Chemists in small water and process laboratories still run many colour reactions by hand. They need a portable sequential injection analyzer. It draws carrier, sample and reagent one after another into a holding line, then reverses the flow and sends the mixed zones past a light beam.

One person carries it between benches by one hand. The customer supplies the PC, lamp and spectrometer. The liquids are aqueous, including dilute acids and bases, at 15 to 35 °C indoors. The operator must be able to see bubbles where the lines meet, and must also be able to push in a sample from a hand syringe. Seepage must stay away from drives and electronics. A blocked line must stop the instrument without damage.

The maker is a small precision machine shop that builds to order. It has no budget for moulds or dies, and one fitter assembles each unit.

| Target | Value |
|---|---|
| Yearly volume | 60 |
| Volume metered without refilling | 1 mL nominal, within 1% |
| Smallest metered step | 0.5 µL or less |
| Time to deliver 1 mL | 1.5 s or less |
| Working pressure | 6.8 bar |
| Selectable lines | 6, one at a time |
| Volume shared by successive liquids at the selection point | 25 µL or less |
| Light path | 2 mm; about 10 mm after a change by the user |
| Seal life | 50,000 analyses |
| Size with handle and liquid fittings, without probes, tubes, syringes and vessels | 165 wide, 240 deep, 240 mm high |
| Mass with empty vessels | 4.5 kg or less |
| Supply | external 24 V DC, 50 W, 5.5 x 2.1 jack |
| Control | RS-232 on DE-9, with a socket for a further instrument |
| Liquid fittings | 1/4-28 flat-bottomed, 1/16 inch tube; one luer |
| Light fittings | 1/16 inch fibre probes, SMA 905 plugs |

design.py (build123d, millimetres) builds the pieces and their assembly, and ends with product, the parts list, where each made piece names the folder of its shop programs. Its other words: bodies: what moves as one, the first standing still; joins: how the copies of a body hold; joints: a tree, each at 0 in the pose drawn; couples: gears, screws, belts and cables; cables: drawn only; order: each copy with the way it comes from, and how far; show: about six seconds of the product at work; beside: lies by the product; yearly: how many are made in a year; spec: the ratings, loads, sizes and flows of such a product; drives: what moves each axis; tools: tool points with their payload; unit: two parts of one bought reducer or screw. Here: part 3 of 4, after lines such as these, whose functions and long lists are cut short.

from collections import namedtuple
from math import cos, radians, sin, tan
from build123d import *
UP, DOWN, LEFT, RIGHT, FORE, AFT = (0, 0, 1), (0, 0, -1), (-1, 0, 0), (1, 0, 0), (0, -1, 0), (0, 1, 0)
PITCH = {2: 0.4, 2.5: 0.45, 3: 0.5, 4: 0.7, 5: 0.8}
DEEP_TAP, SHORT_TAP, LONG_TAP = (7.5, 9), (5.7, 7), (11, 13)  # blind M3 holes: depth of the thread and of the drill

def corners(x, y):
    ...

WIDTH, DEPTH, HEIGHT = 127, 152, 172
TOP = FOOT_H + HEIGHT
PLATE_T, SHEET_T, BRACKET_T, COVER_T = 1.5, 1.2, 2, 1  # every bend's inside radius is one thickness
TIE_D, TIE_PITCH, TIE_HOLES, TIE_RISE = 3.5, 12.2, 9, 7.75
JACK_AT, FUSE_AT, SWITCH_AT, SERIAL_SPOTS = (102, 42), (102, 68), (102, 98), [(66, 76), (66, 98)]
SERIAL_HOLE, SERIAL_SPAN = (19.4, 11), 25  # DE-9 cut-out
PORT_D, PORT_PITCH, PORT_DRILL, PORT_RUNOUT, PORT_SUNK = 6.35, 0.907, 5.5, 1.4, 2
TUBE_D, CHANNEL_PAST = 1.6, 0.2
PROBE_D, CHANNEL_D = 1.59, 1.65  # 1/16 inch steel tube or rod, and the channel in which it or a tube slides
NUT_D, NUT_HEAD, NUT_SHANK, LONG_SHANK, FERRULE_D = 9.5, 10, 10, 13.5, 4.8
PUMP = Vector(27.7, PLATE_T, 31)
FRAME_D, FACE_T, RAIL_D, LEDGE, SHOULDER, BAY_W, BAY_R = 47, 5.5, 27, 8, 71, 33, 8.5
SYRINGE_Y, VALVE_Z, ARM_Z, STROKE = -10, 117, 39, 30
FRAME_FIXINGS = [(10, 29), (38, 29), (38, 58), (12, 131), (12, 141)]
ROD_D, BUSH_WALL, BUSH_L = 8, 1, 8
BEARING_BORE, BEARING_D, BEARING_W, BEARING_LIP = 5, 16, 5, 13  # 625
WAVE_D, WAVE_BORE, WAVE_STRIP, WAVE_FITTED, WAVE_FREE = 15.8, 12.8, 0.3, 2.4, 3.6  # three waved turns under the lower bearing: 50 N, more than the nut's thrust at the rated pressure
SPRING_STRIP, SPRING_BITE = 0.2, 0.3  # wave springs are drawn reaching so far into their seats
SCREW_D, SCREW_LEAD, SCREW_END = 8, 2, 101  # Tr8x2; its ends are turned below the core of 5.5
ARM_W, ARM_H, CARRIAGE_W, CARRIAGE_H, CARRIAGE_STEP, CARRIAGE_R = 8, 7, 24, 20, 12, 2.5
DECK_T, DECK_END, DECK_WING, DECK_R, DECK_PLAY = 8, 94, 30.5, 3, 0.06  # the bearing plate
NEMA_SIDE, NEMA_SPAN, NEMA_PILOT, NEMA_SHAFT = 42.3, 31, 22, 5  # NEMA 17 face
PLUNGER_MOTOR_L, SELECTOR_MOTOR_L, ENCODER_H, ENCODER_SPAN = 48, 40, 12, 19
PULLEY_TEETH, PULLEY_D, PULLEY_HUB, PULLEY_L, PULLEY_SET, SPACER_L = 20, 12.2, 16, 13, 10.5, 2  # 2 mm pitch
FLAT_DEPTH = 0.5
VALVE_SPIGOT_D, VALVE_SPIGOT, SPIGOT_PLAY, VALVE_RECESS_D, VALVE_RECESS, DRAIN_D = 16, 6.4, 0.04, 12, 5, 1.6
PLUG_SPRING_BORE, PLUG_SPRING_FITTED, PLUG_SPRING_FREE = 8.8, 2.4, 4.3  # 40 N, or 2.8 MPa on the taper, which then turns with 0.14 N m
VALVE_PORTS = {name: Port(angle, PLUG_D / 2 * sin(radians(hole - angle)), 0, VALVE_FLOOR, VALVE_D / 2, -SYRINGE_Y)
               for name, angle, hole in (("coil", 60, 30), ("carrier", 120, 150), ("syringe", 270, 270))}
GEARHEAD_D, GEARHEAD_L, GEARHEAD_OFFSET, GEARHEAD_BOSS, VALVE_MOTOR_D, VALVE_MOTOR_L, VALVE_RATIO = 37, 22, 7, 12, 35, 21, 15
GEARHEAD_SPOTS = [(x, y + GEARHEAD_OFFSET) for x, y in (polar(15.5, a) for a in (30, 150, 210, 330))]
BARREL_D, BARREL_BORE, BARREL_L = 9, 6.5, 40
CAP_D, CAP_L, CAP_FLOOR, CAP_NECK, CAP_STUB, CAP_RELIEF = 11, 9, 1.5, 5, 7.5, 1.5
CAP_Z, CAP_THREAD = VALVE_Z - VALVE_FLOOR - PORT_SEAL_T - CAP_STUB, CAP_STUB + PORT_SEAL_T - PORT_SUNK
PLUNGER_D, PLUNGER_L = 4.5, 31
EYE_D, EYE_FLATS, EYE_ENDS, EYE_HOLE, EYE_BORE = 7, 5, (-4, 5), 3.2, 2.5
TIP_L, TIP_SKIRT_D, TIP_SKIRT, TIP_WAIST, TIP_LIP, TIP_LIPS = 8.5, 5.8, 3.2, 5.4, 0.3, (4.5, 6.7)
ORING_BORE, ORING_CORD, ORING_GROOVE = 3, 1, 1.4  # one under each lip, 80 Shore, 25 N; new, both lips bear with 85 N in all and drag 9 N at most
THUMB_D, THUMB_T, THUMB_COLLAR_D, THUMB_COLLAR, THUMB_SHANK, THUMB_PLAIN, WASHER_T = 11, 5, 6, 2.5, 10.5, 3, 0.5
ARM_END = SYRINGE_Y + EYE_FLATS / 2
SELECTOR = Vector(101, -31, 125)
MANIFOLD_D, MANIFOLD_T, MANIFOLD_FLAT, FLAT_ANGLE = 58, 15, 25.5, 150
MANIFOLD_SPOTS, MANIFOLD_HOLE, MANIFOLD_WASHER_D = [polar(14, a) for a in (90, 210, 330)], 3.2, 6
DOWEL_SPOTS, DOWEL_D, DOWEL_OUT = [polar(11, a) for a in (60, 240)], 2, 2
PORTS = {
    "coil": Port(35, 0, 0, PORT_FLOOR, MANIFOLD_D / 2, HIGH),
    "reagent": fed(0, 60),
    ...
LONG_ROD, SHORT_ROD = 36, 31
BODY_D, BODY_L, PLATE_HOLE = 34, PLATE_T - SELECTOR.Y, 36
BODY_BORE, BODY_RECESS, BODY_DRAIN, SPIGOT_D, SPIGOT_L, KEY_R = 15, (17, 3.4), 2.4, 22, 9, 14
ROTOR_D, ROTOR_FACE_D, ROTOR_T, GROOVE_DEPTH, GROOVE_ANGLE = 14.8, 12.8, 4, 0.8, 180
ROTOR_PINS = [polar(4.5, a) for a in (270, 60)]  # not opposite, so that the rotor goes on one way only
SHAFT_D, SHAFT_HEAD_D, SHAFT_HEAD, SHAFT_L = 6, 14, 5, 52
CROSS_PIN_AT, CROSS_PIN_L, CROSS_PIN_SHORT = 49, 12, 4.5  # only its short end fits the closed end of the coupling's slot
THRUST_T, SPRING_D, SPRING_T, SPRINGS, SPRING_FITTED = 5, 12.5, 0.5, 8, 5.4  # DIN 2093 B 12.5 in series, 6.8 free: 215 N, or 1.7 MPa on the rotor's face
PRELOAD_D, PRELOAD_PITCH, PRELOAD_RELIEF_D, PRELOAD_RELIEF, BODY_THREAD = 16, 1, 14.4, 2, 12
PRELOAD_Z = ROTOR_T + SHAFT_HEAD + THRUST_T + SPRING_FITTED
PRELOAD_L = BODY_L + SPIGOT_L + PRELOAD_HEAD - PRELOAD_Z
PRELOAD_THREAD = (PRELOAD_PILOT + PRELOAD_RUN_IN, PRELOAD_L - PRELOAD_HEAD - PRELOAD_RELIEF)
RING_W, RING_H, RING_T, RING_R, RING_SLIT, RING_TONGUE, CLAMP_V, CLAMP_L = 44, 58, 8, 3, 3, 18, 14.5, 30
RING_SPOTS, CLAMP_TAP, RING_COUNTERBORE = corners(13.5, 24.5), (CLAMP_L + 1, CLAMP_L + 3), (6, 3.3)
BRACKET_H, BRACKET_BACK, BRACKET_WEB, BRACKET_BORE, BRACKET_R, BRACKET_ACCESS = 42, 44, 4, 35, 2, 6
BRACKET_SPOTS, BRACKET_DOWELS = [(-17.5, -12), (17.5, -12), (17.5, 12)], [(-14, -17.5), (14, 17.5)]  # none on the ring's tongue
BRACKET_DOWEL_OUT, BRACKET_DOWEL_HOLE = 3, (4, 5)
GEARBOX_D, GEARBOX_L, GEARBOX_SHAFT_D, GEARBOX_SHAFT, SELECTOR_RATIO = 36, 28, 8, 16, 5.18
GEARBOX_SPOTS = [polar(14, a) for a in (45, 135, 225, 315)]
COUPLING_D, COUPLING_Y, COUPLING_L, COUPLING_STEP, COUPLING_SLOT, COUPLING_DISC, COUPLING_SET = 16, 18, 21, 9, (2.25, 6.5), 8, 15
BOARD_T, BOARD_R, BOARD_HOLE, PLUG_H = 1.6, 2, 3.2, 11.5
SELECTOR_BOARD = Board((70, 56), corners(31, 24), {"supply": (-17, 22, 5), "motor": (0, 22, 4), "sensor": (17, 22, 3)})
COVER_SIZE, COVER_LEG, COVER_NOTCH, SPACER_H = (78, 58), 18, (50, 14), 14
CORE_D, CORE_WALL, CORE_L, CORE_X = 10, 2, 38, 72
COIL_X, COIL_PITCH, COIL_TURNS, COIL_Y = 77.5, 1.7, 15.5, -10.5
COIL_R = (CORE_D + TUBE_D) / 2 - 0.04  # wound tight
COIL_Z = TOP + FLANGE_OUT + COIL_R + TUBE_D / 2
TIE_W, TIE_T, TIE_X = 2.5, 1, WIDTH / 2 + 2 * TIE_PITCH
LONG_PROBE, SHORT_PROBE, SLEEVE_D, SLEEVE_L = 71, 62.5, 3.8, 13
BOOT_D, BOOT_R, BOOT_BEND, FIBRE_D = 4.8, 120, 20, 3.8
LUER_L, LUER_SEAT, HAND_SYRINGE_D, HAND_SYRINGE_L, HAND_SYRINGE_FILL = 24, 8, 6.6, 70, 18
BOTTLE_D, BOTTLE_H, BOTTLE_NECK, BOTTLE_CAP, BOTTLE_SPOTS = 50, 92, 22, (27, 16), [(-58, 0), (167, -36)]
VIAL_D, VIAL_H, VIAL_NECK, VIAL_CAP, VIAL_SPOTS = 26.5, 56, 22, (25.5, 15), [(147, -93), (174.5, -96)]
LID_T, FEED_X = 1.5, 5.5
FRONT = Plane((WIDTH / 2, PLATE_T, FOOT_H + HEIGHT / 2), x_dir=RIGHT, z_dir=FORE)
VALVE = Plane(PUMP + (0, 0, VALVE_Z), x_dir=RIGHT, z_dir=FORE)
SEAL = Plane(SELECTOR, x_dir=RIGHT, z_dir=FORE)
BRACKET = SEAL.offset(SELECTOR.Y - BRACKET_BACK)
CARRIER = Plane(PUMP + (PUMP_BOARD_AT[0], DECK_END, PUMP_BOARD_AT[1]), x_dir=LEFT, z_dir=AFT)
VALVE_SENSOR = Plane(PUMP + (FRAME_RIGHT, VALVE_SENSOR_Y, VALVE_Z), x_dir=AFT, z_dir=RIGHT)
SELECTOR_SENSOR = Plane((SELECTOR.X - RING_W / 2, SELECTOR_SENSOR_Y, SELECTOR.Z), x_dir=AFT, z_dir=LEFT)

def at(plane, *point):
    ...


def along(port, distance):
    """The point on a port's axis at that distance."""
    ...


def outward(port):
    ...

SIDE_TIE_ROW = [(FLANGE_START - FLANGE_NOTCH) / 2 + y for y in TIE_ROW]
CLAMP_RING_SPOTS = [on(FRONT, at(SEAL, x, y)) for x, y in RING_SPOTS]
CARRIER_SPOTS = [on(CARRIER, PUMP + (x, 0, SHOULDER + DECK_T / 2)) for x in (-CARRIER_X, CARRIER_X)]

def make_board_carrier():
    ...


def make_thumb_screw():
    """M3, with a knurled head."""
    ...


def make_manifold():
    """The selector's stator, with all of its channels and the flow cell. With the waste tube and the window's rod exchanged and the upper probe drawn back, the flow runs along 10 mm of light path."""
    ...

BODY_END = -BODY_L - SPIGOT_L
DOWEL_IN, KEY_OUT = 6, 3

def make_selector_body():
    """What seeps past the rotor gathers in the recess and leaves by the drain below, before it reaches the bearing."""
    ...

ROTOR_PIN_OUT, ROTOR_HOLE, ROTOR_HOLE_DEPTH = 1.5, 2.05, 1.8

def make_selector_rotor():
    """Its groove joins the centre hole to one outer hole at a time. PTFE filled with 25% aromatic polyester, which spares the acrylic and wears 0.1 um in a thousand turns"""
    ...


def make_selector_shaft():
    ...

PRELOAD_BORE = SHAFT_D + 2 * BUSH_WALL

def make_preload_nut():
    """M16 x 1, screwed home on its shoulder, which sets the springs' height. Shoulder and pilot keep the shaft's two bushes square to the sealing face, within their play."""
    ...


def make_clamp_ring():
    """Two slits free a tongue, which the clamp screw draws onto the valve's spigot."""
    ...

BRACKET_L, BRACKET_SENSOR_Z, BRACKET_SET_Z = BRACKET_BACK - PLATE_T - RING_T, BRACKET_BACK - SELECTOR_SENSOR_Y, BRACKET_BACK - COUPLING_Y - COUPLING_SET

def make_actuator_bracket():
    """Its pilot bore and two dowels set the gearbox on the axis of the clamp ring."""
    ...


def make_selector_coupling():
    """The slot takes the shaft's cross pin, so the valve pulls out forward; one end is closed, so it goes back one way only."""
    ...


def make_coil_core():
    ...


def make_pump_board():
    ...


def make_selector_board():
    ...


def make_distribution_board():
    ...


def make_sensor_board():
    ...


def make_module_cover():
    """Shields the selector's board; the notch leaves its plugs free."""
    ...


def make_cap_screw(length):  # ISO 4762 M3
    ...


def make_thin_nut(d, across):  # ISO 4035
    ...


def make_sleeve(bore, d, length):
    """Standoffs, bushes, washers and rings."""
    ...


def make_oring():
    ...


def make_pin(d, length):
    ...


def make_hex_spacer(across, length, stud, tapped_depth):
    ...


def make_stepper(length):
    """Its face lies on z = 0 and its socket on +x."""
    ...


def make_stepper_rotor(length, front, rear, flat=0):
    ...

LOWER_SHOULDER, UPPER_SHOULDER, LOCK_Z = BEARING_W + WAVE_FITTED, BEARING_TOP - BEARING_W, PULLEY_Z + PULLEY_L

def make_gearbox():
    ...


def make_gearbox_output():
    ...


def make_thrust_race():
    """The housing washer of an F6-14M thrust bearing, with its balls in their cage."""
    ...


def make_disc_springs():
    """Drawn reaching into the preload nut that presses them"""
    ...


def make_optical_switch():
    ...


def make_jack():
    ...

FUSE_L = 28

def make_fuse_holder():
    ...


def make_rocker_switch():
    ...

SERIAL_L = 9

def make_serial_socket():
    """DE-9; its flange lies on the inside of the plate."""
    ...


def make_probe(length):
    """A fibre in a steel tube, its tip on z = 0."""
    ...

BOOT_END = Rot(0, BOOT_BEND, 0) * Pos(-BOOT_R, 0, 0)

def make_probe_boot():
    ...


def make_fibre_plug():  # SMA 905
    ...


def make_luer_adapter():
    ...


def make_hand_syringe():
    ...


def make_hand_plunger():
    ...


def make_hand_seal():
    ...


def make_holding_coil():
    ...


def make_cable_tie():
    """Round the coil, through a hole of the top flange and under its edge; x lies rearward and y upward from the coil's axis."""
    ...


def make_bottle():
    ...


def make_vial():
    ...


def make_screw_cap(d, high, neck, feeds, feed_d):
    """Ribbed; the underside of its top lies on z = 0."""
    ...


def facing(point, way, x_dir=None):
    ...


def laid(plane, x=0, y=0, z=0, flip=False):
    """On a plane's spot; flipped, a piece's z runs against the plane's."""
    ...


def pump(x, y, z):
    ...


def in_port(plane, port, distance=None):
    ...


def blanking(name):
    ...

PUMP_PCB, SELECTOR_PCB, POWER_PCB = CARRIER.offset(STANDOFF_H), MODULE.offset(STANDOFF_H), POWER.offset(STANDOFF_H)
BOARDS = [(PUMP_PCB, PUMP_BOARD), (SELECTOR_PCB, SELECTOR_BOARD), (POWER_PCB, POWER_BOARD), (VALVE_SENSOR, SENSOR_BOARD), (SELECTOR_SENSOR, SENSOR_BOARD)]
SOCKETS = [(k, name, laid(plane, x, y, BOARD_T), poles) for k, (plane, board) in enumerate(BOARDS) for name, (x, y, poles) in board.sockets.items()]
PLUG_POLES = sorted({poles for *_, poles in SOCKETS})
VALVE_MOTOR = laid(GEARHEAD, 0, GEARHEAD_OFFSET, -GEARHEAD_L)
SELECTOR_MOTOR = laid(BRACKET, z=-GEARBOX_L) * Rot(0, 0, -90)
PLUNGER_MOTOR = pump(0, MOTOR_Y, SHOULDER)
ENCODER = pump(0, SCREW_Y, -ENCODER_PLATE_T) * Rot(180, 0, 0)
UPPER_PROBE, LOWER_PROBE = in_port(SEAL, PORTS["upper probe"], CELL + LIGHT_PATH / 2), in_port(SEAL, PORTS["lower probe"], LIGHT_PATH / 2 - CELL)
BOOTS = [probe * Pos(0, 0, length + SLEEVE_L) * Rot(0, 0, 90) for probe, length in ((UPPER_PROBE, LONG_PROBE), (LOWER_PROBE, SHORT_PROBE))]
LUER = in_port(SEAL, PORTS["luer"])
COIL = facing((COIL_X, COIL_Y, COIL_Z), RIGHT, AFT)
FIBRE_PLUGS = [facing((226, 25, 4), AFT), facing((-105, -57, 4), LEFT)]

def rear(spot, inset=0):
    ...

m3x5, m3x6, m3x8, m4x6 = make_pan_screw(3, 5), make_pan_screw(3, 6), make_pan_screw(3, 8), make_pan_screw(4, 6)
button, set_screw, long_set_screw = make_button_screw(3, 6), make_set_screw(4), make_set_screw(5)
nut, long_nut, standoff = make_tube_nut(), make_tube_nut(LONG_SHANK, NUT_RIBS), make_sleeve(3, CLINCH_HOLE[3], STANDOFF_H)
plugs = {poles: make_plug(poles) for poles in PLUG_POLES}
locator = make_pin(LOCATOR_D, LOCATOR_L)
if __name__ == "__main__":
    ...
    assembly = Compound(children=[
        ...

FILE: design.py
        *[pump(0, SYRINGE_Y, ARM_Z + EYE_ENDS[1] + PLUNGER_L + z) * make_oring() for z in TIP_LIPS],  # Tip O-ring
        pump(0, ARM_END - EYE_FLATS, ARM_Z) * facing((0, 0, 0), FORE) * make_sleeve(3.2, 7, WASHER_T),  # Lock washer-1
        pump(0, ARM_END - EYE_FLATS - WASHER_T, ARM_Z) * facing((0, 0, 0), FORE) * make_thumb_screw(),  # Thumb screw-1
        # the selector
        SEAL.location * make_manifold(),  # Manifold-1
        *[laid(SEAL, x, y, MANIFOLD_T) * make_sleeve(MANIFOLD_HOLE, MANIFOLD_WASHER_D, WASHER_T) for x, y in MANIFOLD_SPOTS],  # Manifold washer
        *[laid(SEAL, x, y, MANIFOLD_T + WASHER_T) * make_cap_screw(25) for x, y in MANIFOLD_SPOTS],  # Manifold screw
        *[laid(SEAL, x, y, -DOWEL_IN) * make_pin(DOWEL_D, DOWEL_IN + DOWEL_OUT) for x, y in DOWEL_SPOTS],  # Manifold dowel
        SEAL.location * make_selector_body(),  # Selector body-1
        SEAL.location * make_selector_rotor(),  # Selector rotor-1
        laid(SEAL, z=-ROTOR_T) * make_selector_shaft(),  # Selector shaft-1
        *[laid(SEAL, x, y, ROTOR_PIN_OUT - ROTOR_T - 6) * make_pin(DOWEL_D, 6) for x, y in ROTOR_PINS],  # Rotor pin
        SEAL.location * facing((-CROSS_PIN_SHORT, 0, -ROTOR_T - CROSS_PIN_AT), RIGHT) * make_pin(DOWEL_D, CROSS_PIN_L),  # Cross pin-1
        laid(SEAL, z=-ROTOR_T - SHAFT_HEAD - 1.4) * make_sleeve(SHAFT_D, 13.8, 1.4),  # Thrust washer-1
        laid(SEAL, z=-ROTOR_T - SHAFT_HEAD - THRUST_T) * make_thrust_race(),  # Thrust bearing-1
        laid(SEAL, z=-PRELOAD_Z - SPRING_BITE) * make_disc_springs(),  # Disc springs-1
        laid(SEAL, z=-PRELOAD_Z) * make_preload_nut(),  # Preload nut-1
        *[laid(SEAL, z=-PRELOAD_Z - z) * make_sleeve(SHAFT_D + 0.03, PRELOAD_BORE + 0.04, BUSH_L) for z in (BUSH_L + 1, PRELOAD_L)],  # Shaft bush
        laid(SEAL, z=-BODY_L) * make_clamp_ring(),  # Clamp ring-1
        laid(SEAL, 0, -KEY_R, KEY_OUT - BODY_L - 10) * make_pin(DOWEL_D, 10),  # Key pin-1
        SEAL.location * facing((-RING_W / 2, CLAMP_V, -BODY_L - RING_T / 2), LEFT) * make_cap_screw(CLAMP_L),  # Clamp screw-1
        *[laid(FRONT, x, y, PLATE_T) * m3x8 for x, y in CLAMP_RING_SPOTS],  # Ring screw
        BRACKET.location * make_actuator_bracket(),  # Actuator bracket-1
        *[laid(SEAL, x, y, -BODY_L - RING_COUNTERBORE[1]) * make_cap_screw(10) for x, y in BRACKET_SPOTS],  # Bracket screw
        *[laid(BRACKET, x, y, BRACKET_L - BRACKET_DOWEL_OUT) * locator for x, y in BRACKET_DOWELS],  # Bracket dowel
        laid(SEAL, z=SELECTOR.Y - COUPLING_Y) * make_selector_coupling(),  # Selector coupling-1
        laid(SEAL, z=SELECTOR.Y - COUPLING_Y) * facing((0, GEARBOX_SHAFT_D / 2 - FLAT_DEPTH + 4, -COUPLING_SET), AFT) * set_screw,  # Coupling set screw-2
        BRACKET.location * make_gearbox(),  # Selector gearbox-1
        BRACKET.location * make_gearbox_output(),  # Selector gearbox output-1
        SELECTOR_MOTOR * make_stepper(SELECTOR_MOTOR_L),  # Selector motor-1
        SELECTOR_MOTOR * make_stepper_rotor(SELECTOR_MOTOR_L, 9.5, 0),  # Selector motor rotor-1
        *[laid(BRACKET, x, y, BRACKET_WEB) * m3x8 for x, y in GEARBOX_SPOTS],  # Gearbox screw
        # boards and connectors
        CARRIER.location * make_board_carrier(),  # Board carrier-1
        *[laid(CARRIER, x, y, BRACKET_T) * m3x8 for x, y in CARRIER_SPOTS],  # Carrier screw
        PUMP_PCB.location * make_pump_board(),  # Pump board-1
        SELECTOR_PCB.location * make_selector_board(),  # Selector board-1
        POWER_PCB.location * make_distribution_board(),  # Distribution board-1
        *[plane.location * make_sensor_board() for plane in (VALVE_SENSOR, SELECTOR_SENSOR)],  # Sensor board
        *[laid(plane, flip=True) * make_optical_switch() for plane in (VALVE_SENSOR, SELECTOR_SENSOR)],  # Optical switch
        *[laid(plane, x, y, BOARD_T) * m3x6 for plane, board in BOARDS if board is not SELECTOR_BOARD for x, y in board.holes],  # Board screw
        *[laid(SELECTOR_PCB, x, y, BOARD_T) * make_hex_spacer(5.5, SPACER_H, 6, 7) for x, y in SELECTOR_BOARD.holes],  # Cover spacer
        laid(SELECTOR_PCB, z=BOARD_T + SPACER_H + COVER_T) * Rot(0, 180, 0) * make_module_cover(),  # Module cover-1
        *[laid(SELECTOR_PCB, x, y, BOARD_T + SPACER_H + COVER_T) * m3x6 for x, y in SELECTOR_BOARD.holes],  # Cover screw
        *[place * plugs[2] for _, _, place, poles in SOCKETS if poles == 2],  # Plug 2
        *[place * plugs[3] for _, _, place, poles in SOCKETS if poles == 3],  # Plug 3
        *[place * plugs[4] for _, _, place, poles in SOCKETS if poles == 4],  # Plug 4
        *[place * plugs[5] for _, _, place, poles in SOCKETS if poles == 5],  # Plug 5
        *[place * plugs[6] for _, _, place, poles in SOCKETS if poles == 6],  # Plug 6
        rear(JACK_AT) * make_jack(),  # Power jack-1
        rear(JACK_AT, PLATE_T + 4) * make_thin_nut(8, 13),  # Jack nut-1
        rear(FUSE_AT) * make_fuse_holder(),  # Fuse holder-1
        rear(FUSE_AT, PLATE_T + 6) * make_thin_nut(12, 18),  # Fuse holder nut-1
        rear(SWITCH_AT) * make_rocker_switch(),  # Power switch-1
        *[rear(spot, PLATE_T) * make_serial_socket() for spot in SERIAL_SPOTS],  # Serial socket
        *[rear(spot) * Pos(x * SERIAL_SPAN / 2, 0) * make_hex_spacer(4.75, 4.75, 6, 4) for spot in SERIAL_SPOTS for x in (-1, 1)],  # Jack screw
        # the liquid's and the light's way
        *[in_port(plane, port) * nut for plane, port in ((VALVE, VALVE_PORTS["carrier"]), (VALVE, VALVE_PORTS["coil"]), (SEAL, PORTS["coil"]))],  # Black nut
        *[in_port(SEAL, PORTS[name]) * nut for name in ("upper probe", "lower probe", "sample")],  # Red nut
        *[in_port(SEAL, PORTS[name]) * nut for name in ("reagent", "luer outlet", "carrier")],  # Green nut
        in_port(SEAL, PORTS["spare"]) * nut,  # White nut-1
        in_port(SEAL, PORTS["waste"]) * long_nut,  # Long green nut-1
        in_port(SEAL, PORTS["window"]) * long_nut,  # Long purple nut-1
        *[blanking(name) * make_pin(PROBE_D, LONG_ROD) for name in ("spare", "luer outlet")],  # Blanking rod
        blanking("window") * make_pin(PROBE_D, SHORT_ROD),  # Window rod-1
        UPPER_PROBE * make_probe(LONG_PROBE),  # Long probe-1
        LOWER_PROBE * make_probe(SHORT_PROBE),  # Short probe-1
        *[place * make_probe_boot() for place in BOOTS],  # Probe boot
        *[place * make_fibre_plug() for place in FIBRE_PLUGS],  # Fibre plug
        LUER * make_luer_adapter(),  # Luer adapter-1
        LUER * Pos(0, 0, LUER_L) * make_hand_syringe(),  # Sample syringe-1
        LUER * Pos(0, 0, LUER_L + HAND_SYRINGE_FILL + 4) * make_hand_seal(),  # Sample syringe seal-1
        LUER * Pos(0, 0, LUER_L + HAND_SYRINGE_FILL + 4) * make_hand_plunger(),  # Sample syringe plunger-1
        facing((CORE_X, COIL_Y, COIL_Z), RIGHT) * make_coil_core(),  # Coil core-1
        COIL * make_holding_coil(),  # Holding coil-1
        facing((TIE_X, COIL_Y, COIL_Z), RIGHT, AFT) * make_cable_tie(),  # Cable tie-1
        *[Pos(x, y) * make_bottle() for x, y in BOTTLE_SPOTS],  # Bottle
        *[Pos(x, y, BOTTLE_H) * make_screw_cap(*BOTTLE_CAP, BOTTLE_NECK, [(-FEED_X, 0), (0, 0), (FEED_X, 0)], 2.5) for x, y in BOTTLE_SPOTS],  # Bottle cap
        *[Pos(x, y) * make_vial() for x, y in VIAL_SPOTS],  # Vial
        *[Pos(x, y, VIAL_H) * make_screw_cap(*VIAL_CAP, VIAL_NECK, [(0, 0)], 13) for x, y in VIAL_SPOTS],  # Vial cap
        *[Pos(x, y, VIAL_H) * make_sleeve(2, 12.9, 1) for x, y in VIAL_SPOTS],  # Septum
    ])


def copies(name, *numbers):
    """copies("Foot", 4) are the first four; with more numbers, just those."""
    return [f"{name}-{k}" for k in (range(1, numbers[0] + 1) if len(numbers) == 1 else numbers)]


def made(folder, material, finish, *threads):
    return {"folder": folder, "material": material, "finish": finish, **({"threads": list(threads)} if threads else {})}


def bought(name, finish=None, material=None, grams=None, *threads, **more):
    words = {"bought": name, "finish": finish, "material": material, "grams": grams, "threads": list(threads), **more}
    return {key: value for key, value in words.items() if value}


def thread(male, d, start, end, pitch=None):
    return {"male": male, "d": d, "pitch": pitch or PITCH[d], "from": list(start), "to": list(end)}


def taps(spots, d, z0, z1):
    return [thread(False, d, (x, y, z0), (x, y, z1)) for x, y in spots]


def port_threads(ports):
    return [thread(False, PORT_D, along(p, p.mouth), along(p, p.floor + PORT_RUNOUT), PORT_PITCH) for p in ports.values()]


def tube_nut(colour, long=NUT_SHANK):
    return bought(f"flangeless tube nut 1/4-28 x {long} with ferrule, for 1/16 inch tube", f"{colour} plastic", "acetal (POM)", 1.3, thread(True, PORT_D, (0, 0, long), (0, 0, PORT_SUNK), PORT_PITCH))


def standard(names, size, finish=None):
    return {name: bought(size, finish) for name in names}


ALU, SHEET_ALU, STAINLESS, BAR_STEEL = "aluminium 6061-T6", "aluminium 5052-H32", "stainless steel 304", "stainless steel 303"

SPRING_STEEL, CASE_PAINT, ANODISED = "stainless spring steel 301", "#16262c paint", "black anodised"
STEPPER = "stepper motor NEMA 17, 1.8 degrees, 0.45 N m, 1.2 A"
GEAR_MOTOR = "can-stack stepper motor 35 mm, 7.5 degrees, 0.5 A, with spur gearbox 15:1"
ACTUATOR = "stepper motor NEMA 17, 1.8 degrees, 0.35 N m, 1 A, with planetary gearbox 5.18:1"
RUBBER_FOOT = "screw-on rubber foot 16 x 9 with steel bush"
LEAD_SCREW = "lead screw Tr8x2 with ends machined to 5 and M5, and flanged nut"
OPTICAL_ENCODER, THRUST, HAND_SYRINGE = "optical quadrature encoder 200 lines, 5 V, with push-on wheel", "stainless thrust ball bearing F6-14M", "disposable luer syringe 1 mL"
NEMA_TAPS = taps(corners(NEMA_SPAN / 2, NEMA_SPAN / 2), 3, 0, -5)
PULLEY_TAP = thread(False, 3, (0, PULLEY_HUB / 2, PULLEY_SET), (0, 2, PULLEY_SET))

pieces = {
    "Base": made("base", "steel DC01", CASE_PAINT),
    "Left side": made("left_side", "steel DC01", CASE_PAINT),
    "Right side": made("right_side", "steel DC01", CASE_PAINT),
    "Lid": made("lid", "steel DC01", CASE_PAINT),
    "Front plate": made("front_plate", STAINLESS, "brushed stainless steel"),  # both plates are cut from brushed sheet
    "Rear plate": made("rear_plate", STAINLESS, "brushed stainless steel"),
    "Handle": made("handle", "mild steel S235", "chrome"),
    "Pump frame": made("pump_frame", ALU, ANODISED),
    "Bearing plate": made("bearing_plate", ALU, "aluminium"),
    "Retainer": made("retainer", STAINLESS, "stainless steel"),
    "Encoder plate": made("encoder_plate", ALU, "aluminium"),
    "Carriage": made("carriage", ALU, ANODISED, thread(False, 3, (0, ARM_END, ARM_H / 2), (0, ARM_END + DEEP_TAP[0], ARM_H / 2))),
    "Valve mount": made("valve_mount", SHEET_ALU, "aluminium"),
    "Valve coupling": made("valve_coupling", ALU, ANODISED),
    "Valve body": made("valve_body", "PPSU", "#b9b4ba plastic", *port_threads(VALVE_PORTS)),
    "Valve plug": made("valve_plug", "PTFE", "white plastic"),
    "Plug cap": made("plug_cap", BAR_STEEL, "stainless steel"),
    "Syringe cap": made("syringe_cap", "stainless steel 316", "stainless steel", thread(True, PORT_D, (0, 0, CAP_RELIEF), (0, 0, CAP_THREAD), PORT_PITCH)),
    "Cap liner": made("cap_liner", "PTFE", "white plastic"),
    "Plunger eye": made("plunger_eye", BAR_STEEL, "stainless steel"),
    "Plunger rod": made("plunger_rod", BAR_STEEL, "stainless steel"),
    "Plunger tip": made("plunger_tip", "PTFE", "white plastic"),
    "Thumb screw": made("thumb_screw", BAR_STEEL, "stainless steel", thread(True, 3, (0, 0, -THUMB_PLAIN), (0, 0, -THUMB_SHANK))),
    "Manifold": made("manifold", "acrylic", "clear", *port_threads(PORTS)),
    "Selector body": made("selector_body", "acetal (POM)", "#f0e4cb plastic", thread(False, PRELOAD_D, (0, 0, BODY_END), (0, 0, BODY_END + BODY_THREAD), PRELOAD_PITCH)),
    "Selector rotor": made("selector_rotor", "PTFE", "#e6d5b8 plastic"),  # the wear grade with 25% aromatic polyester, 2e-6 mm3/N m, never unfilled
    "Selector shaft": made("selector_shaft", BAR_STEEL, "stainless steel"),
    "Preload nut": made("preload_nut", BAR_STEEL, "stainless steel", thread(True, PRELOAD_D, (0, 0, -PRELOAD_THREAD[0]), (0, 0, -PRELOAD_THREAD[1]), PRELOAD_PITCH)),
    "Clamp ring": made("clamp_ring", ALU, "aluminium"),
    "Actuator bracket": made("actuator_bracket", ALU, "aluminium"),
    "Selector coupling": made("selector_coupling", ALU, ANODISED),
    "Board carrier": made("board_carrier", SHEET_ALU, "aluminium"),
    "Module cover": made("module_cover", SHEET_ALU, "aluminium"),
    "Pump board": made("pump_board", "FR4", "green plastic"),
    "Selector board": made("selector_board", "FR4", "green plastic"),
    "Distribution board": made("distribution_board", "FR4", "green plastic"),
    "Sensor board": made("sensor_board", "FR4", "green plastic"),
    "Coil core": made("coil_core", "acrylic", "#e3c9b4 plastic"),
    **standard(["Handle screw", "Foot screw", "Valve mount screw", "Ring screw", "Carrier screw", "Gearbox screw"], "ISO7045 M3x8", "stainless steel"),
    **standard(["Retainer screw", "Gearhead screw", "Board screw", "Cover screw"], "ISO7045 M3x6", "stainless steel"),
    **standard(["Front screw", "Rear screw"], "ISO7045 M4x6", "stainless steel"),
    **standard(["Lid screw", "Pump screw"], "ISO7380 M3x6", "stainless steel"),
    **standard(["Mount dowel", "Bracket dowel"], "ISO2338 3x8", "stainless steel"),
    **standard(["Rod set screw", "Coupling set screw"], "ISO4026 M3x4"),
    **standard(["Bearing outer ring", "Bearing inner ring"], "BEARING 625"),
    **{name: bought(size, "stainless steel") for name, size in (
        ("Edge screw", "ISO7380 M2.5x5"), ("Valve screw", "ISO7045 M2.5x22"), ("Encoder screw", "ISO7045 M2x16"), ("Lead nut screw", "ISO4762 M3x10"), ("Motor screw", "ISO4762 M3x12"),
        ("Bearing plate screw", "ISO4762 M3x14"), ("Manifold screw", "ISO4762 M3x25"), ("Clamp screw", "ISO4762 M3x30"), ("Pulley set screw", "ISO4026 M3x5"), ("Lock washer", "DIN137 M3"),
        ("Rotor pin", "ISO2338 2x6"), ("Manifold dowel", "ISO2338 2x8"), ("Key pin", "ISO2338 2x10"), ("Cross pin", "ISO2338 2x12"),
        ("Bracket screw", "ISO4762 M3x10"), ("Encoder plate screw", "ISO4762 M3x10"))},
    **{name: bought(size) for name, size in (
        ("Corner nut", "CLINCH M4"), ("Panel nut", "CLINCH M3"), ("Edge nut", "CLINCH M2.5"), ("Standoff", "STANDOFF M3x8"), ("Lock nut", "ISO7040 M5"),
        ("Jack nut", "ISO4035 M8x1"), ("Fuse holder nut", "ISO4035 M12x1"), ("Power jack", "JACK 5.5x2.1"), ("Power switch", "SWITCH rocker"))},
    "Foot": bought(RUBBER_FOOT, "black rubber", "rubber", 2),
    "Foot bush": bought(RUBBER_FOOT, "zinc steel", "steel DC01", 0.3),
    "Lead screw": bought(LEAD_SCREW, "stainless steel", STAINLESS, 28, thread(True, BEARING_BORE, (0, 0, LOCK_Z - 1), (0, 0, SCREW_END))),
    "Lead nut": bought(LEAD_SCREW, "black plastic", "acetal (POM)", 2),
    "Guide rod": bought(f"hardened and ground shaft 8 g6 x {SHOULDER + DECK_T}", "chrome", "hardened shaft steel", 31),
    "Guide bush": bought("polymer plain bush 8 x 10 x 8", "#d8c46a plastic", "acetal (POM)", 0.4),
    "Shaft bush": bought("polymer plain bush 6 x 8 x 8", "#d8c46a plastic", "acetal (POM)", 0.3),
    "Pulley spacer": bought("spacer ring 5 x 8 x 2", "stainless steel", STAINLESS, 0.4),
    "Screw pulley": bought("timing pulley GT2, 20 teeth, bore 5", "aluminium", ALU, 4, PULLEY_TAP),
    "Motor pulley": bought("timing pulley GT2, 20 teeth, bore 5", "aluminium", ALU, 4, PULLEY_TAP),
    "Belt": bought("timing belt GT2, 140 x 6", "black rubber", "rubber", 1.2),
    "Plunger motor": bought(STEPPER, "dark grey paint", "mild steel S235", 270, *NEMA_TAPS),
    "Plunger motor rotor": bought(STEPPER, "steel", "steel C45", 80),
    "Encoder": bought(OPTICAL_ENCODER, "black plastic", "PC", 9),
    "Encoder wheel": bought(OPTICAL_ENCODER, "grey plastic", "acetal (POM)", 0.4),
    "Valve motor": bought(GEAR_MOTOR, "zinc steel", "steel DC01", 70),
    "Valve motor rotor": bought(GEAR_MOTOR, "steel", "steel C45", 15),
    "Valve gearhead": bought(GEAR_MOTOR, "zinc steel", "zinc", 75, *taps(GEARHEAD_SPOTS, 3, 0, -5)),
    "Valve gearhead output": bought(GEAR_MOTOR, "steel", "steel C45", 8),
    "Selector motor": bought(ACTUATOR, "dark grey paint", "mild steel S235", 220),
    "Selector motor rotor": bought(ACTUATOR, "steel", "steel C45", 60),
    "Selector gearbox": bought(ACTUATOR, "steel", "steel C45", 140, *taps(GEARBOX_SPOTS, 3, 0, -6)),
    "Selector gearbox output": bought(ACTUATOR, "steel", "steel C45", 40),
    "Thrust washer": bought(THRUST, "stainless steel", "stainless steel 420", 1.3),
    "Thrust bearing": bought(THRUST, "stainless steel", "stainless steel 420", 2.2),
    "Disc springs": bought(f"disc springs DIN 2093 B 12.5, {SPRINGS} in series, 6.8 free, 215 N at {SPRING_FITTED}", "stainless steel", SPRING_STEEL, 2.9, flexible=True),
    "Bearing wave washer": bought(f"bearing preload wave washer {WAVE_D} x {WAVE_BORE}, three turns of {WAVE_STRIP} strip with flat ends, {WAVE_FREE} free, 50 N at {WAVE_FITTED}", "stainless steel", SPRING_STEEL, 0.8, flexible=True),
    "Plug spring": bought(f"wave spring with flat ends for bore {VALVE_RECESS_D}, {PLUG_SPRING_FREE} free, 40 N at {PLUG_SPRING_FITTED}", "stainless steel", SPRING_STEEL, 0.4, flexible=True),
    "Plug washer": bought("polymer thrust washer 8 x 11 x 0.5", "#d8c46a plastic", "acetal (POM)", 0.03),
    "Syringe washer": bought("PTFE seal washer 5.3 x 1 x 0.5, for a 1/4-28 flat-bottomed port", "white plastic", "PTFE", 0.02),
    "Manifold washer": bought("small washer DIN 433, 3.2 x 6 x 0.5", "stainless steel", STAINLESS, 0.08),
    "Retaining ring": bought(f"snap ring for bore {VALVE_RECESS_D}", "stainless steel", SPRING_STEEL, 0.2, flexible=True),
    "Tip O-ring": bought(f"ORING {ORING_BORE}x{ORING_CORD}", "black rubber", "rubber FKM"),
    "Syringe barrel": bought(f"precision-bore borosilicate tube {BARREL_D} x {BARREL_BORE} x {BARREL_L}, bore within 0.01, one mouth flared", "clear", "glass", 2.8),
    "Optical switch": bought("slotted optical switch ITR9608, 5 V", "black plastic", "PC", 0.8),
    **{f"Plug {poles}": bought(f"JST XH header with plug, {poles} poles, 3 A", "white plastic", "PA6", 0.25 * poles) for poles in PLUG_POLES},  # only the header is soldered, the plug pulls out
    "Cover spacer": bought("hexagon spacer M3 x 14, male and female", "brass", "brass C360", 2.8, thread(True, 3, (0, 0, 0), (0, 0, -6)), *taps([(0, 0)], 3, SPACER_H, SPACER_H - 7)),
    "Fuse holder": bought("panel fuse holder 5 x 20 with fuse T 2.5 A", "black plastic", "bakelite", 6, thread(True, 12, (0, 0, 0), (0, 0, -10), 1)),
    "Serial socket": bought("D-sub socket DE-9 with threaded bushes", "zinc steel", "steel DC01", 7, *taps([(-SERIAL_SPAN / 2, 0), (SERIAL_SPAN / 2, 0)], 3, 0, -4.5)),
    "Jack screw": bought("D-sub jack screw M3 x 6", "stainless steel", STAINLESS, 0.9, thread(True, 3, (0, 0, 0), (0, 0, -6))),
    "Black nut": tube_nut("black"),
    "Red nut": tube_nut("#e01812"),
    "Green nut": tube_nut("#58bd6e"),
    "White nut": tube_nut("white"),
    "Long green nut": tube_nut("#58bd6e", LONG_SHANK),
    "Long purple nut": tube_nut("#5c1a48", LONG_SHANK),
    **{name: bought(f"PEEK blanking rod 1/16 inch x {long}", "#d9c08c plastic", "PPSU", 0.1) for name, long in (("Blanking rod", LONG_ROD), ("Window rod", SHORT_ROD))},  # PPSU stands for PEEK
    "Long probe": bought("fibre probe 600 um in 1/16 inch steel tube, 71 long", "stainless steel", "stainless steel 316", 2),
    "Short probe": bought("fibre probe 600 um in 1/16 inch steel tube, 62.5 long", "stainless steel", "stainless steel 316", 2),
    "Probe boot": bought("strain relief boot for 3.8 mm fibre cable", "white plastic", "PVC", 0.8),
    "Fibre plug": bought("fibre plug SMA 905", "stainless steel", STAINLESS, 6),
    "Luer adapter": bought("adapter, female luer to 1/4-28, bore 1", "#e8e8e4 plastic", "PP", 0.7, thread(True, PORT_D, (0, 0, NUT_SHANK), (0, 0, PORT_SUNK), PORT_PITCH)),
    "Sample syringe": bought(HAND_SYRINGE, "clear", "PP", 1.4),
    "Sample syringe seal": bought(HAND_SYRINGE, "black rubber", "rubber", 0.1),
    "Sample syringe plunger": bought(HAND_SYRINGE, "white plastic", "PP", 0.7),
    "Holding coil": bought("PTFE tube 1/16 inch, bore 0.8", "#f26a14 plastic", "PTFE", 1.8, flexible=True),  # one length from valve to manifold, drawn solid
    "Cable tie": bought("cable tie 2.5 x 100", "#2468c0 plastic", "PA6", 0.3, flexible=True),
    "Bottle": bought("narrow-mouth bottle 125 mL", "#d5dcd4 plastic", "LDPE", 15, thread(True, BOTTLE_NECK, (0, 0, BOTTLE_H - 12), (0, 0, BOTTLE_H), 3)),
    "Bottle cap": bought("bottle cap 22 mm with three tube holes", "#e6e6e0 plastic", "PP", 3, thread(False, BOTTLE_NECK, (0, 0, -12), (0, 0, 0), 3)),
    "Vial": bought("glass vial 20 mL", "clear", "glass", 14, thread(True, VIAL_NECK, (0, 0, VIAL_H - 11), (0, 0, VIAL_H), 3)),
    "Vial cap": bought("open-top vial cap 22 mm with bonded septum", "white plastic", "PP", 2, thread(False, VIAL_NECK, (0, 0, -11), (0, 0, 0), 3)),
    "Septum": bought("open-top vial cap 22 mm with bonded septum", "#d9a566 rubber", "silicone", 0.2),
}


def socket_copies(*boards):
    """The copies of the plugs on those boards."""
    return [f"Plug {poles}-{sum(s[3] == poles for s in SOCKETS[:n + 1])}" for n, (k, _, _, poles) in enumerate(SOCKETS) if k in boards]


def each(names, other, how):
    return [[name, other, how] for name in names]


LEFT_NUTS, RIGHT_NUTS = [*copies("Panel nut", 4), "Edge nut-1"], [*copies("Panel nut", 5, 6, 7, 8), "Edge nut-2"]
BASE_NUTS, LID_NUTS = copies("Corner nut", 4), copies("Corner nut", 5, 6, 7, 8)
CARRIER_POSTS, MODULE_POSTS, BASE_POSTS = copies("Standoff", 4), copies("Standoff", 5, 6, 7, 8), copies("Standoff", 9, 10, 11, 12)
BOARD_COPIES = ["Pump board-1", "Selector board-1", "Distribution board-1", "Sensor board-1", "Sensor board-2"]

joins = [
    *each(BASE_NUTS + BASE_POSTS, "Base-1", "press"), *each(LID_NUTS, "Lid-1", "press"), *each(CARRIER_POSTS, "Board carrier-1", "press"),
    *each(LEFT_NUTS, "Left side-1", "press"), *each(RIGHT_NUTS + MODULE_POSTS, "Right side-1", "press"),
    *each(copies("Mount dowel", 2), "Pump frame-1", "press"), *each(copies("Bracket dowel", 2), "Clamp ring-1", "press"),
    *each(copies("Guide bush", 2), "Carriage-1", "press"), *each(copies("Shaft bush", 2), "Preload nut-1", "press"),
    ["Bearing inner ring-2", "Lead screw-1", "press"], ["Encoder wheel-1", "Lead screw-1", "press"],
    ["Syringe barrel-1", "Syringe cap-1", "glue"], ["Plunger eye-1", "Plunger rod-1", "glue"], ["Plunger tip-1", "Plunger rod-1", "press"],
    *each(["Syringe cap-1", "Syringe barrel-1"], "Cap liner-1", "press"), ["Valve plug-1", "Plug cap-1", "press"],
    *each(copies("Manifold dowel", 2), "Selector body-1", "press"), *each([*copies("Rotor pin", 2), "Cross pin-1"], "Selector shaft-1", "press"),
    ["Retaining ring-1", "Valve body-1", "snap"], ["Key pin-1", "Clamp ring-1", "press"], ["Selector body-1", "Clamp ring-1", "clamp"],
    *[join for k, board in enumerate(BOARD_COPIES) for join in each(socket_copies(k), board, "solder")],
    ["Optical switch-1", "Sensor board-1", "solder"], ["Optical switch-2", "Sensor board-2", "solder"], ["Power switch-1", "Rear plate-1", "snap"],
    # each nut wedges its ferrule onto what passes through it, and lets go when it is slackened
    ["Long probe-1", "Red nut-1", "crimp"], ["Short probe-1", "Red nut-2", "crimp"],
    ["Blanking rod-1", "White nut-1", "crimp"], ["Blanking rod-2", "Green nut-2", "crimp"], ["Window rod-1", "Long purple nut-1", "crimp"],
    ["Probe boot-1", "Long probe-1", "crimp"], ["Probe boot-2", "Short probe-1", "crimp"],  # the probes are sold with their boots shrunk on
    ["Sample syringe-1", "Luer adapter-1", "press"],  # a luer cone, wedged in by hand
    ["Holding coil-1", "Coil core-1", "linked"],  # wound tight on its core
    *each(["Holding coil-1", "Front plate-1"], "Cable tie-1", "tie"),
]


def end(place, x=0, y=0, z=0, way=UP):
    """A point of a placed piece, and the way in which a lead leaves it."""
    point = (place * Pos(x, y, z)).position
    return point, (place * Pos(Vector(x, y, z) + way)).position - point


def plug_end(board, name, x=0):
    return end(next(place for k, n, place, _ in SOCKETS if (k, n) == (board, name)), x, 0, PLUG_H)


def nut_end(plane, port, long=NUT_SHANK):
    return end(in_port(plane, port), z=long + NUT_HEAD)


def run(d, finish, first, *rest):
    """A lead or tube from one end to the other through plain points."""
    points = [Vector(first[0]), *map(Vector, rest[:-1]), Vector(rest[-1][0])]
    ways = [Vector(first[1]), *((b - a).normalized() + (c - b).normalized() for a, b, c in zip(points, points[1:], points[2:])), -Vector(rest[-1][1])]
    return {"d": d, "finish": finish, "through": [["case", [round(v, 2) for v in p], [round(v, 3) for v in w.normalized()]] for p, w in zip(points, ways)]}


def dip(spot, top, x=0):
    """Down through a cap into the vessel."""
    return (spot[0] + x, spot[1], top + 4), (spot[0] + x, spot[1], top - 8), ((spot[0] + x, spot[1], 4), UP)


ORANGE, GREEN, BLUE, GREY = "#f0701e plastic", "#a5dcae plastic", "#2a5a9c plastic", "grey plastic"
FLANGE_Y = PLATE_T - TIE_RISE

# Rail 24 V, 3 A: outside supply -> jack -> fuse T 2.5 A -> rocker switch, which stops all three drives -> distribution board (reverse diode, suppressor).
# The distribution board feeds the pump board (1.3 A at most) and the selector board (0.8 A), each by five cores of 0.25 mm2: 24 V, ground, the two serial lines and their return.
# Rail 5 V, 0.5 A: a converter on each of those two boards, for its controller, its RS-232 transceiver and its sensors.
# Each motor has a chopper of 2 A and four cores on a 3 A plug: plunger motor 1.2 A, pump board U4; valve motor 0.5 A, pump board U5; selector motor 1 A, selector board U4.
# The controller sets the plunger chopper's current over its serial pin, and sees a stall by the encoder.
# Encoder: pump board, four cores and a screen. Valve and selector position: a sensor board each, three cores. Both DE-9 sockets: distribution board, three cores each. There are no brakes and no fan.
cables = [
    run(1.6, "red plastic", end(rear(JACK_AT), -1.5, 0, -13, DOWN), (100.5, 122, 45), (102, 114, 58), end(rear(FUSE_AT), z=-FUSE_L, way=DOWN)),
    run(1.6, "red plastic", end(rear(FUSE_AT), 0, -5, -20, FORE), (104, 125, 88), end(rear(SWITCH_AT), 3.5, 0, -17.1, DOWN)),
    run(1.6, "red plastic", end(rear(SWITCH_AT), -3.5, 0, -17.1, DOWN), (90, 125, 88), (80, 136, 50), plug_end(2, "inlet", -1.25)),
    run(1.6, "black plastic", end(rear(JACK_AT), 1.5, 0, -13, DOWN), (94, 130, 44), (82, 135, 41), plug_end(2, "inlet", 1.25)),
    run(2.6, GREY, end(rear(SERIAL_SPOTS[0], PLATE_T), z=-SERIAL_L, way=DOWN), (65, 130, 63), plug_end(2, "host")),
    run(2.6, GREY, end(rear(SERIAL_SPOTS[1], PLATE_T), z=-SERIAL_L, way=DOWN), (58, 129, 86), (48, 139, 58), plug_end(2, "link")),
    run(3, GREY, plug_end(2, "pump"), (38, 122, 43), (23, 136, 54), (21, 128, 66), plug_end(0, "supply")),
    run(3, GREY, plug_end(2, "selector"), (80, 99, 58), plug_end(1, "supply")),
    run(3, "black plastic", plug_end(0, "plunger motor"), (56, 128, 57), (69, 116, 60), (69, 88, 62), end(PLUNGER_MOTOR, NEMA_SIDE / 2 + 5, 0, 6 - PLUNGER_MOTOR_L, RIGHT)),
    run(2.4, GREY, plug_end(0, "encoder"), (48, 132, 50), (73, 116, 51), (70, 86, 51), (68, 50, 34), end(ENCODER, 21, 0, 5, RIGHT)),
    run(2.6, "black plastic", plug_end(0, "valve motor"), (56, 127, 153), (68, 116, 154), (66, 80, 155), end(VALVE_MOTOR, VALVE_MOTOR_D / 2 + 3, 0, -VALVE_MOTOR_L / 2, RIGHT)),
    run(2, GREY, plug_end(0, "valve sensor"), (48, 132, 148), (73, 114, 148), (73, 60, 150), (73, 27, 154), plug_end(3, "lead")),
    run(3, "black plastic", plug_end(1, "motor"), (92, 86, 78), end(SELECTOR_MOTOR, NEMA_SIDE / 2 + 5, 0, 6 - SELECTOR_MOTOR_L, RIGHT)),
    run(2, GREY, plug_end(1, "sensor"), (76, 44, 80), (56, 29, 106), plug_end(4, "lead")),
    # tubes: carrier to pump and selector, pump to coil, coil to selector, cell to waste, reagent and sample from the two vials, whose septa are vented round the tubes
    # The pump never sucks on the luer port: with its outlet blanked, the hand syringe is pushed by the thumb while the pump meters, and the first 0.1 mL goes to waste.
    run(TUBE_D, ORANGE, nut_end(VALVE, VALVE_PORTS["carrier"]), (6, -8.5, 177), (-10, -8.5, 183), (-30, -8, 185), (-54, -8, 179), (-73, -7, 162), (-81, -5, 135), (-74, -3, 110), *dip(BOTTLE_SPOTS[0], BOTTLE_H, -FEED_X)),
    run(TUBE_D, ORANGE, nut_end(SEAL, PORTS["carrier"]), (74, -34, 83), (64, -30, 79.5), (50, -28, 78.5), (28, -26, 80.5), (2, -20, 88), (-26, -12, 97), (-44, -3, 102), *dip(BOTTLE_SPOTS[0], BOTTLE_H, FEED_X)),
    run(TUBE_D, ORANGE, nut_end(VALVE, VALVE_PORTS["coil"]), (48, -14, 180), (54, -13, 188), (61, -8.5, 188.5), (WIDTH / 2, FLANGE_Y, TOP + 1), (WIDTH / 2 + TIE_PITCH / 2, FLANGE_Y, TOP - 6),
        (WIDTH / 2 + TIE_PITCH, FLANGE_Y, TOP + 1), end(COIL, COIL_R, way=FORE)),
    run(TUBE_D, ORANGE, end(COIL, -COIL_R, 0, COIL_PITCH * COIL_TURNS, FORE), (109, -17, 183.5), (117, -18, 181), (126, -22, 175), (135, -30, 164), (139, -37, 155), nut_end(SEAL, PORTS["coil"])),
    run(TUBE_D, GREEN, nut_end(SEAL, PORTS["waste"], LONG_SHANK), (63.5, -35, 151), (73, -29, 161), (87, -21, 170), (104, -10, 178), (117, -7, 175), (128, FLANGE_Y, FRONT.origin.Z + SIDE_TIE_ROW[-1]),
        (137, -9, 157), (148, -16, 138), (160, -28, 116), *dip(BOTTLE_SPOTS[1], BOTTLE_H)),
    run(TUBE_D, GREEN, nut_end(SEAL, PORTS["reagent"]), (156, -44, 123), (168, -54, 113), (175, -72, 97), (177, -90, 76), *dip(VIAL_SPOTS[1], VIAL_H)),
    run(TUBE_D, GREEN, nut_end(SEAL, PORTS["sample"]), (94, -41, 72), (99, -47, 65.5), (110, -58, 66), (130, -78, 72), (143, -89, 70), *dip(VIAL_SPOTS[0], VIAL_H)),
    # fibres to the lamp and the spectrometer, which stand apart; the upper one hangs in a loop of over 60 radius
    run(FIBRE_D, BLUE, end(BOOTS[0] * Pos(BOOT_R, 0, 3) * BOOT_END), (208, -40, 255), (256, -46, 240), (285, -52, 198), (282, -62, 130), (265, -62, 78), (239, -31, 22),
        end(FIBRE_PLUGS[0], way=DOWN)),
    run(FIBRE_D, BLUE, end(BOOTS[1] * Pos(BOOT_R, 0, 3) * BOOT_END), (-5, -42, 8), (-32, -48, 2.6), (-60, -52, 2.2), end(FIBRE_PLUGS[1], way=DOWN)),
]


def put(names, way=UP, travel=20, **more):
    return {"put": [names] if isinstance(names, str) else names, "from": list(way), "travel": travel, **more}


def group(name, *steps):
    return {"group": name, "steps": [{"put": [steps[0]]} if isinstance(steps[0], str) else {"put": steps[0]}, *steps[1:]]}


def fit_nut(name, port):
    return put(name, SEAL.x_dir * outward(port).X + SEAL.y_dir * outward(port).Y, 30)


def stuffed(k, way):
    switch = [put(f"Optical switch-{k - 2}", -Vector(way))] if k > 2 else []
    return group(BOARD_COPIES[k].lower(), BOARD_COPIES[k], put(socket_copies(k), way), *switch)


# The set screws and the lead nut's screws go in with medium thread-locker.
# The manifold's and the pump valve's screws are plain, with no patch or locker. The manifold's are tightened in turn to 0.1 N m, and again after a day:
# 167 N each against 72 N from the springs, and 8 MPa under the washers. The valve's take 0.08 N m: 160 N each.
# The preload nut goes in first, and is run home to 1.5 N m once the manifold is on; the clamp ring then squeezes the spigot onto its thread.
# The belt goes on together with both pulleys while the motor stands at the slack end of its slots.
order = [
    group("base", "Base-1", put(BASE_POSTS, DOWN), put(BASE_NUTS[:2], AFT), put(BASE_NUTS[2:], FORE)),
    {"put": ["@base"]},
    stuffed(2, UP), put("@distribution board-1", UP, 40), put(copies("Board screw", 5, 6, 7, 8)),
    # the pump, built on the bench and screwed to the left side
    group("carriage", "Carriage-1", put("Guide bush-1", DOWN), put("Guide bush-2"), put("Lead nut-1"), put(copies("Lead nut screw", 4))),
    group("valve drive", ["Valve gearhead-1", "Valve gearhead output-1", "Valve motor-1", "Valve motor rotor-1"], put("Valve mount-1", FORE), put(copies("Gearhead screw", 4), FORE),
          put("Valve coupling-1", FORE), put("Coupling set screw-1")),
    group("board carrier", "Board carrier-1", put(CARRIER_POSTS, FORE)),
    stuffed(0, AFT), stuffed(3, RIGHT),
    group("belt drive", ["Screw pulley-1", "Motor pulley-1"], {"put": ["Belt-1"], "in_place": "wound"}),
    group("pump", "Pump frame-1", put(copies("Mount dowel", 2), AFT),
          put("@carriage", AFT, 70),
          put("Bearing plate-1", UP, 70), put("Guide rod-1", UP, 80), put("Rod set screw-1", AFT), put(copies("Bearing plate screw", 4)), put("Lead screw-1", UP, 110),
          put(["Bearing outer ring-1", "Bearing inner ring-1"], UP, 60), put(["Bearing outer ring-2", "Bearing inner ring-2"], DOWN),
          put("Retainer-1", UP, 60), put(copies("Retainer screw", 2), UP, 60), put("Pulley spacer-1", UP, 60),
          put("Bearing wave washer-1", DOWN), put("Encoder plate-1", DOWN), put(copies("Encoder plate screw", 4), DOWN),
          put(["Plunger motor-1", "Plunger motor rotor-1"], DOWN, 40), put(copies("Motor screw", 4)),
          put(["Encoder-1", "Encoder wheel-1"], DOWN), put(copies("Encoder screw", 2), DOWN),
          put("@belt drive", UP, 70), put("Lock nut-1", UP, 55), put(copies("Pulley set screw", 2), AFT),
          put("@valve drive", AFT, 40), put(copies("Valve mount screw", 4), AFT),
          put("@sensor board-1", RIGHT), put(copies("Board screw", 9, 10), RIGHT),
          put("@board carrier", AFT), put(copies("Carrier screw", 2), AFT), put("@pump board-1", AFT), put(copies("Board screw", 4), AFT)),
    group("left side", "Left side-1", put(copies("Panel nut", 1, 3)), put([*copies("Panel nut", 2, 4), "Edge nut-1"], DOWN), put("@pump", RIGHT, 70), put(copies("Pump screw", len(FRAME_FIXINGS)), LEFT)),
    put("@left side", UP, 60),
    stuffed(1, LEFT),
    group("right side", "Right side-1", put(copies("Panel nut", 5, 7)), put([*copies("Panel nut", 6, 8), "Edge nut-2"], DOWN), put(MODULE_POSTS, RIGHT),
          put("@selector board-1", LEFT, 30), put(copies("Cover spacer", 4), LEFT), put("Module cover-1", LEFT, 30), put(copies("Cover screw", 4), LEFT)),
    put("@right side", RIGHT, 40),
    *[put([f"Foot-{k}", f"Foot bush-{k}"], DOWN) for k in range(1, 5)], put(copies("Foot screw", 4), DOWN),
    group("lid", "Lid-1", put(LID_NUTS[:2], AFT), put(LID_NUTS[2:], FORE), put("Handle-1"), put(copies("Handle screw", 2), DOWN)),
    {"put": ["@lid"], "from": list(UP), "travel": 30}, put(copies("Lid screw", 4)), put(copies("Edge screw", 2)),
    # the selector and its drive, built on the front plate
    group("preload nut", "Preload nut-1", put("Shaft bush-1", FORE), put("Shaft bush-2", AFT)),
    group("selector shaft", "Selector shaft-1", put(copies("Rotor pin", 2), FORE), put(["Thrust washer-1", "Thrust bearing-1"], AFT, 55), put("Disc springs-1", AFT, 50)),
    group("selector valve", "Selector body-1", put(copies("Manifold dowel", 2), FORE), put("@preload nut", AFT, 35), put("@selector shaft", FORE, 65), put("Cross pin-1", LEFT),
          put("Selector rotor-1", FORE), put("Manifold-1", FORE), put(copies("Manifold washer", 3), FORE), put(copies("Manifold screw", 3), FORE, 30)),
    group("clamp ring", "Clamp ring-1", put("Key pin-1", FORE), put(copies("Bracket dowel", 2), AFT)),
    stuffed(4, LEFT),
    group("selector drive", ["Selector gearbox-1", "Selector gearbox output-1", "Selector motor-1", "Selector motor rotor-1"], put("Actuator bracket-1", FORE), put(copies("Gearbox screw", 4), FORE, 45),
          put("Selector coupling-1", FORE, 45), put("Coupling set screw-2", UP, 25), put("@sensor board-2", LEFT), put(copies("Board screw", 11, 12), LEFT),
          put("@clamp ring", FORE), put(copies("Bracket screw", 3), FORE)),
    group("front", "Front plate-1", put("@selector drive", AFT), put(copies("Ring screw", 4), FORE), put("@selector valve", FORE, 40), put("Clamp screw-1", LEFT, 35)),
    put("@front", FORE, 120), put(copies("Front screw", 4), FORE),
    group("rear", "Rear plate-1", put(["Power jack-1", "Fuse holder-1", "Power switch-1"], AFT, 35), put(["Jack nut-1", "Fuse holder nut-1"], FORE, 30),
          put(copies("Serial socket", 2), FORE), put(copies("Jack screw", 4), AFT)),
    put("@rear", AFT, 35), put(copies("Rear screw", 4), AFT),
    # the wet side
    group("plunger", "Plunger rod-1", put("Plunger eye-1", DOWN), put("Tip O-ring-1"), put("Tip O-ring-2"), put("Plunger tip-1")),
    group("syringe", "Syringe cap-1", put("Cap liner-1", DOWN), put("Syringe barrel-1", DOWN), put("@plunger", DOWN, 35)),
    group("plug", "Plug cap-1", put("Valve plug-1", FORE)),
    group("pump valve", "Valve body-1", put("@plug", AFT, 25), put("Plug washer-1", AFT), put("Plug spring-1", AFT), put("Retaining ring-1", AFT),
          put("Syringe washer-1", DOWN), put("@syringe", DOWN), fit_nut("Black nut-1", VALVE_PORTS["carrier"]), fit_nut("Black nut-2", VALVE_PORTS["coil"])),
    put("@pump valve", FORE, 30), put(copies("Valve screw", 2), FORE, 30), put("Lock washer-1", FORE), put("Thumb screw-1", FORE),
    *[fit_nut(name, PORTS[port]) for name, port in (
        ("Black nut-3", "coil"), ("Red nut-1", "upper probe"), ("Red nut-2", "lower probe"), ("Red nut-3", "sample"), ("Green nut-1", "reagent"), ("Green nut-2", "luer outlet"),
        ("Green nut-3", "carrier"), ("White nut-1", "spare"), ("Long green nut-1", "waste"), ("Long purple nut-1", "window"), ("Luer adapter-1", "luer"))],
    *[{**fit_nut(name, PORTS[port]), "travel": 50} for name, port in (
        ("Blanking rod-1", "spare"), ("Blanking rod-2", "luer outlet"), ("Window rod-1", "window"), ("Long probe-1", "upper probe"), ("Short probe-1", "lower probe"))],
    fit_nut("Probe boot-1", PORTS["upper probe"]), fit_nut("Probe boot-2", PORTS["lower probe"]), put(copies("Fibre plug", 2)),
    group("coil", "Coil core-1", {"put": ["Holding coil-1"], "in_place": "wound"}), put("@coil"), {"put": ["Cable tie-1"], "in_place": "tied"},
    put(copies("Bottle", 2) + copies("Vial", 2), AFT, 10), put(copies("Bottle cap", 2), UP, 15), put(["Vial cap-1", "Septum-1"]), put(["Vial cap-2", "Septum-2"]),
    fit_nut(["Sample syringe-1", "Sample syringe seal-1", "Sample syringe plunger-1"], PORTS["luer"]),
]


def hinge(name, body, point, axis, **more):
    return {"name": name, "type": "hinge", "on": "case", "moves": body, "at": list(point), "axis": list(axis), **more}


def flow(plane, first, second, joint, opened, shut):
    """From just behind the floor of one port to that of another."""
    start, finish = (list(at(plane, along(port, port.floor - 1.5))) for port in (first, second))
    return {"of": "water", "bar": 6.8, "in": start, "out": finish, "open": {joint: opened}, "shut": {joint: shut}, "bore": 0.6}


TIP_TOP = PUMP + (0, SYRINGE_Y, ARM_Z + EYE_ENDS[1] + PLUNGER_L + TIP_L)

product = {
    "name": "Sequential injection analyzer",
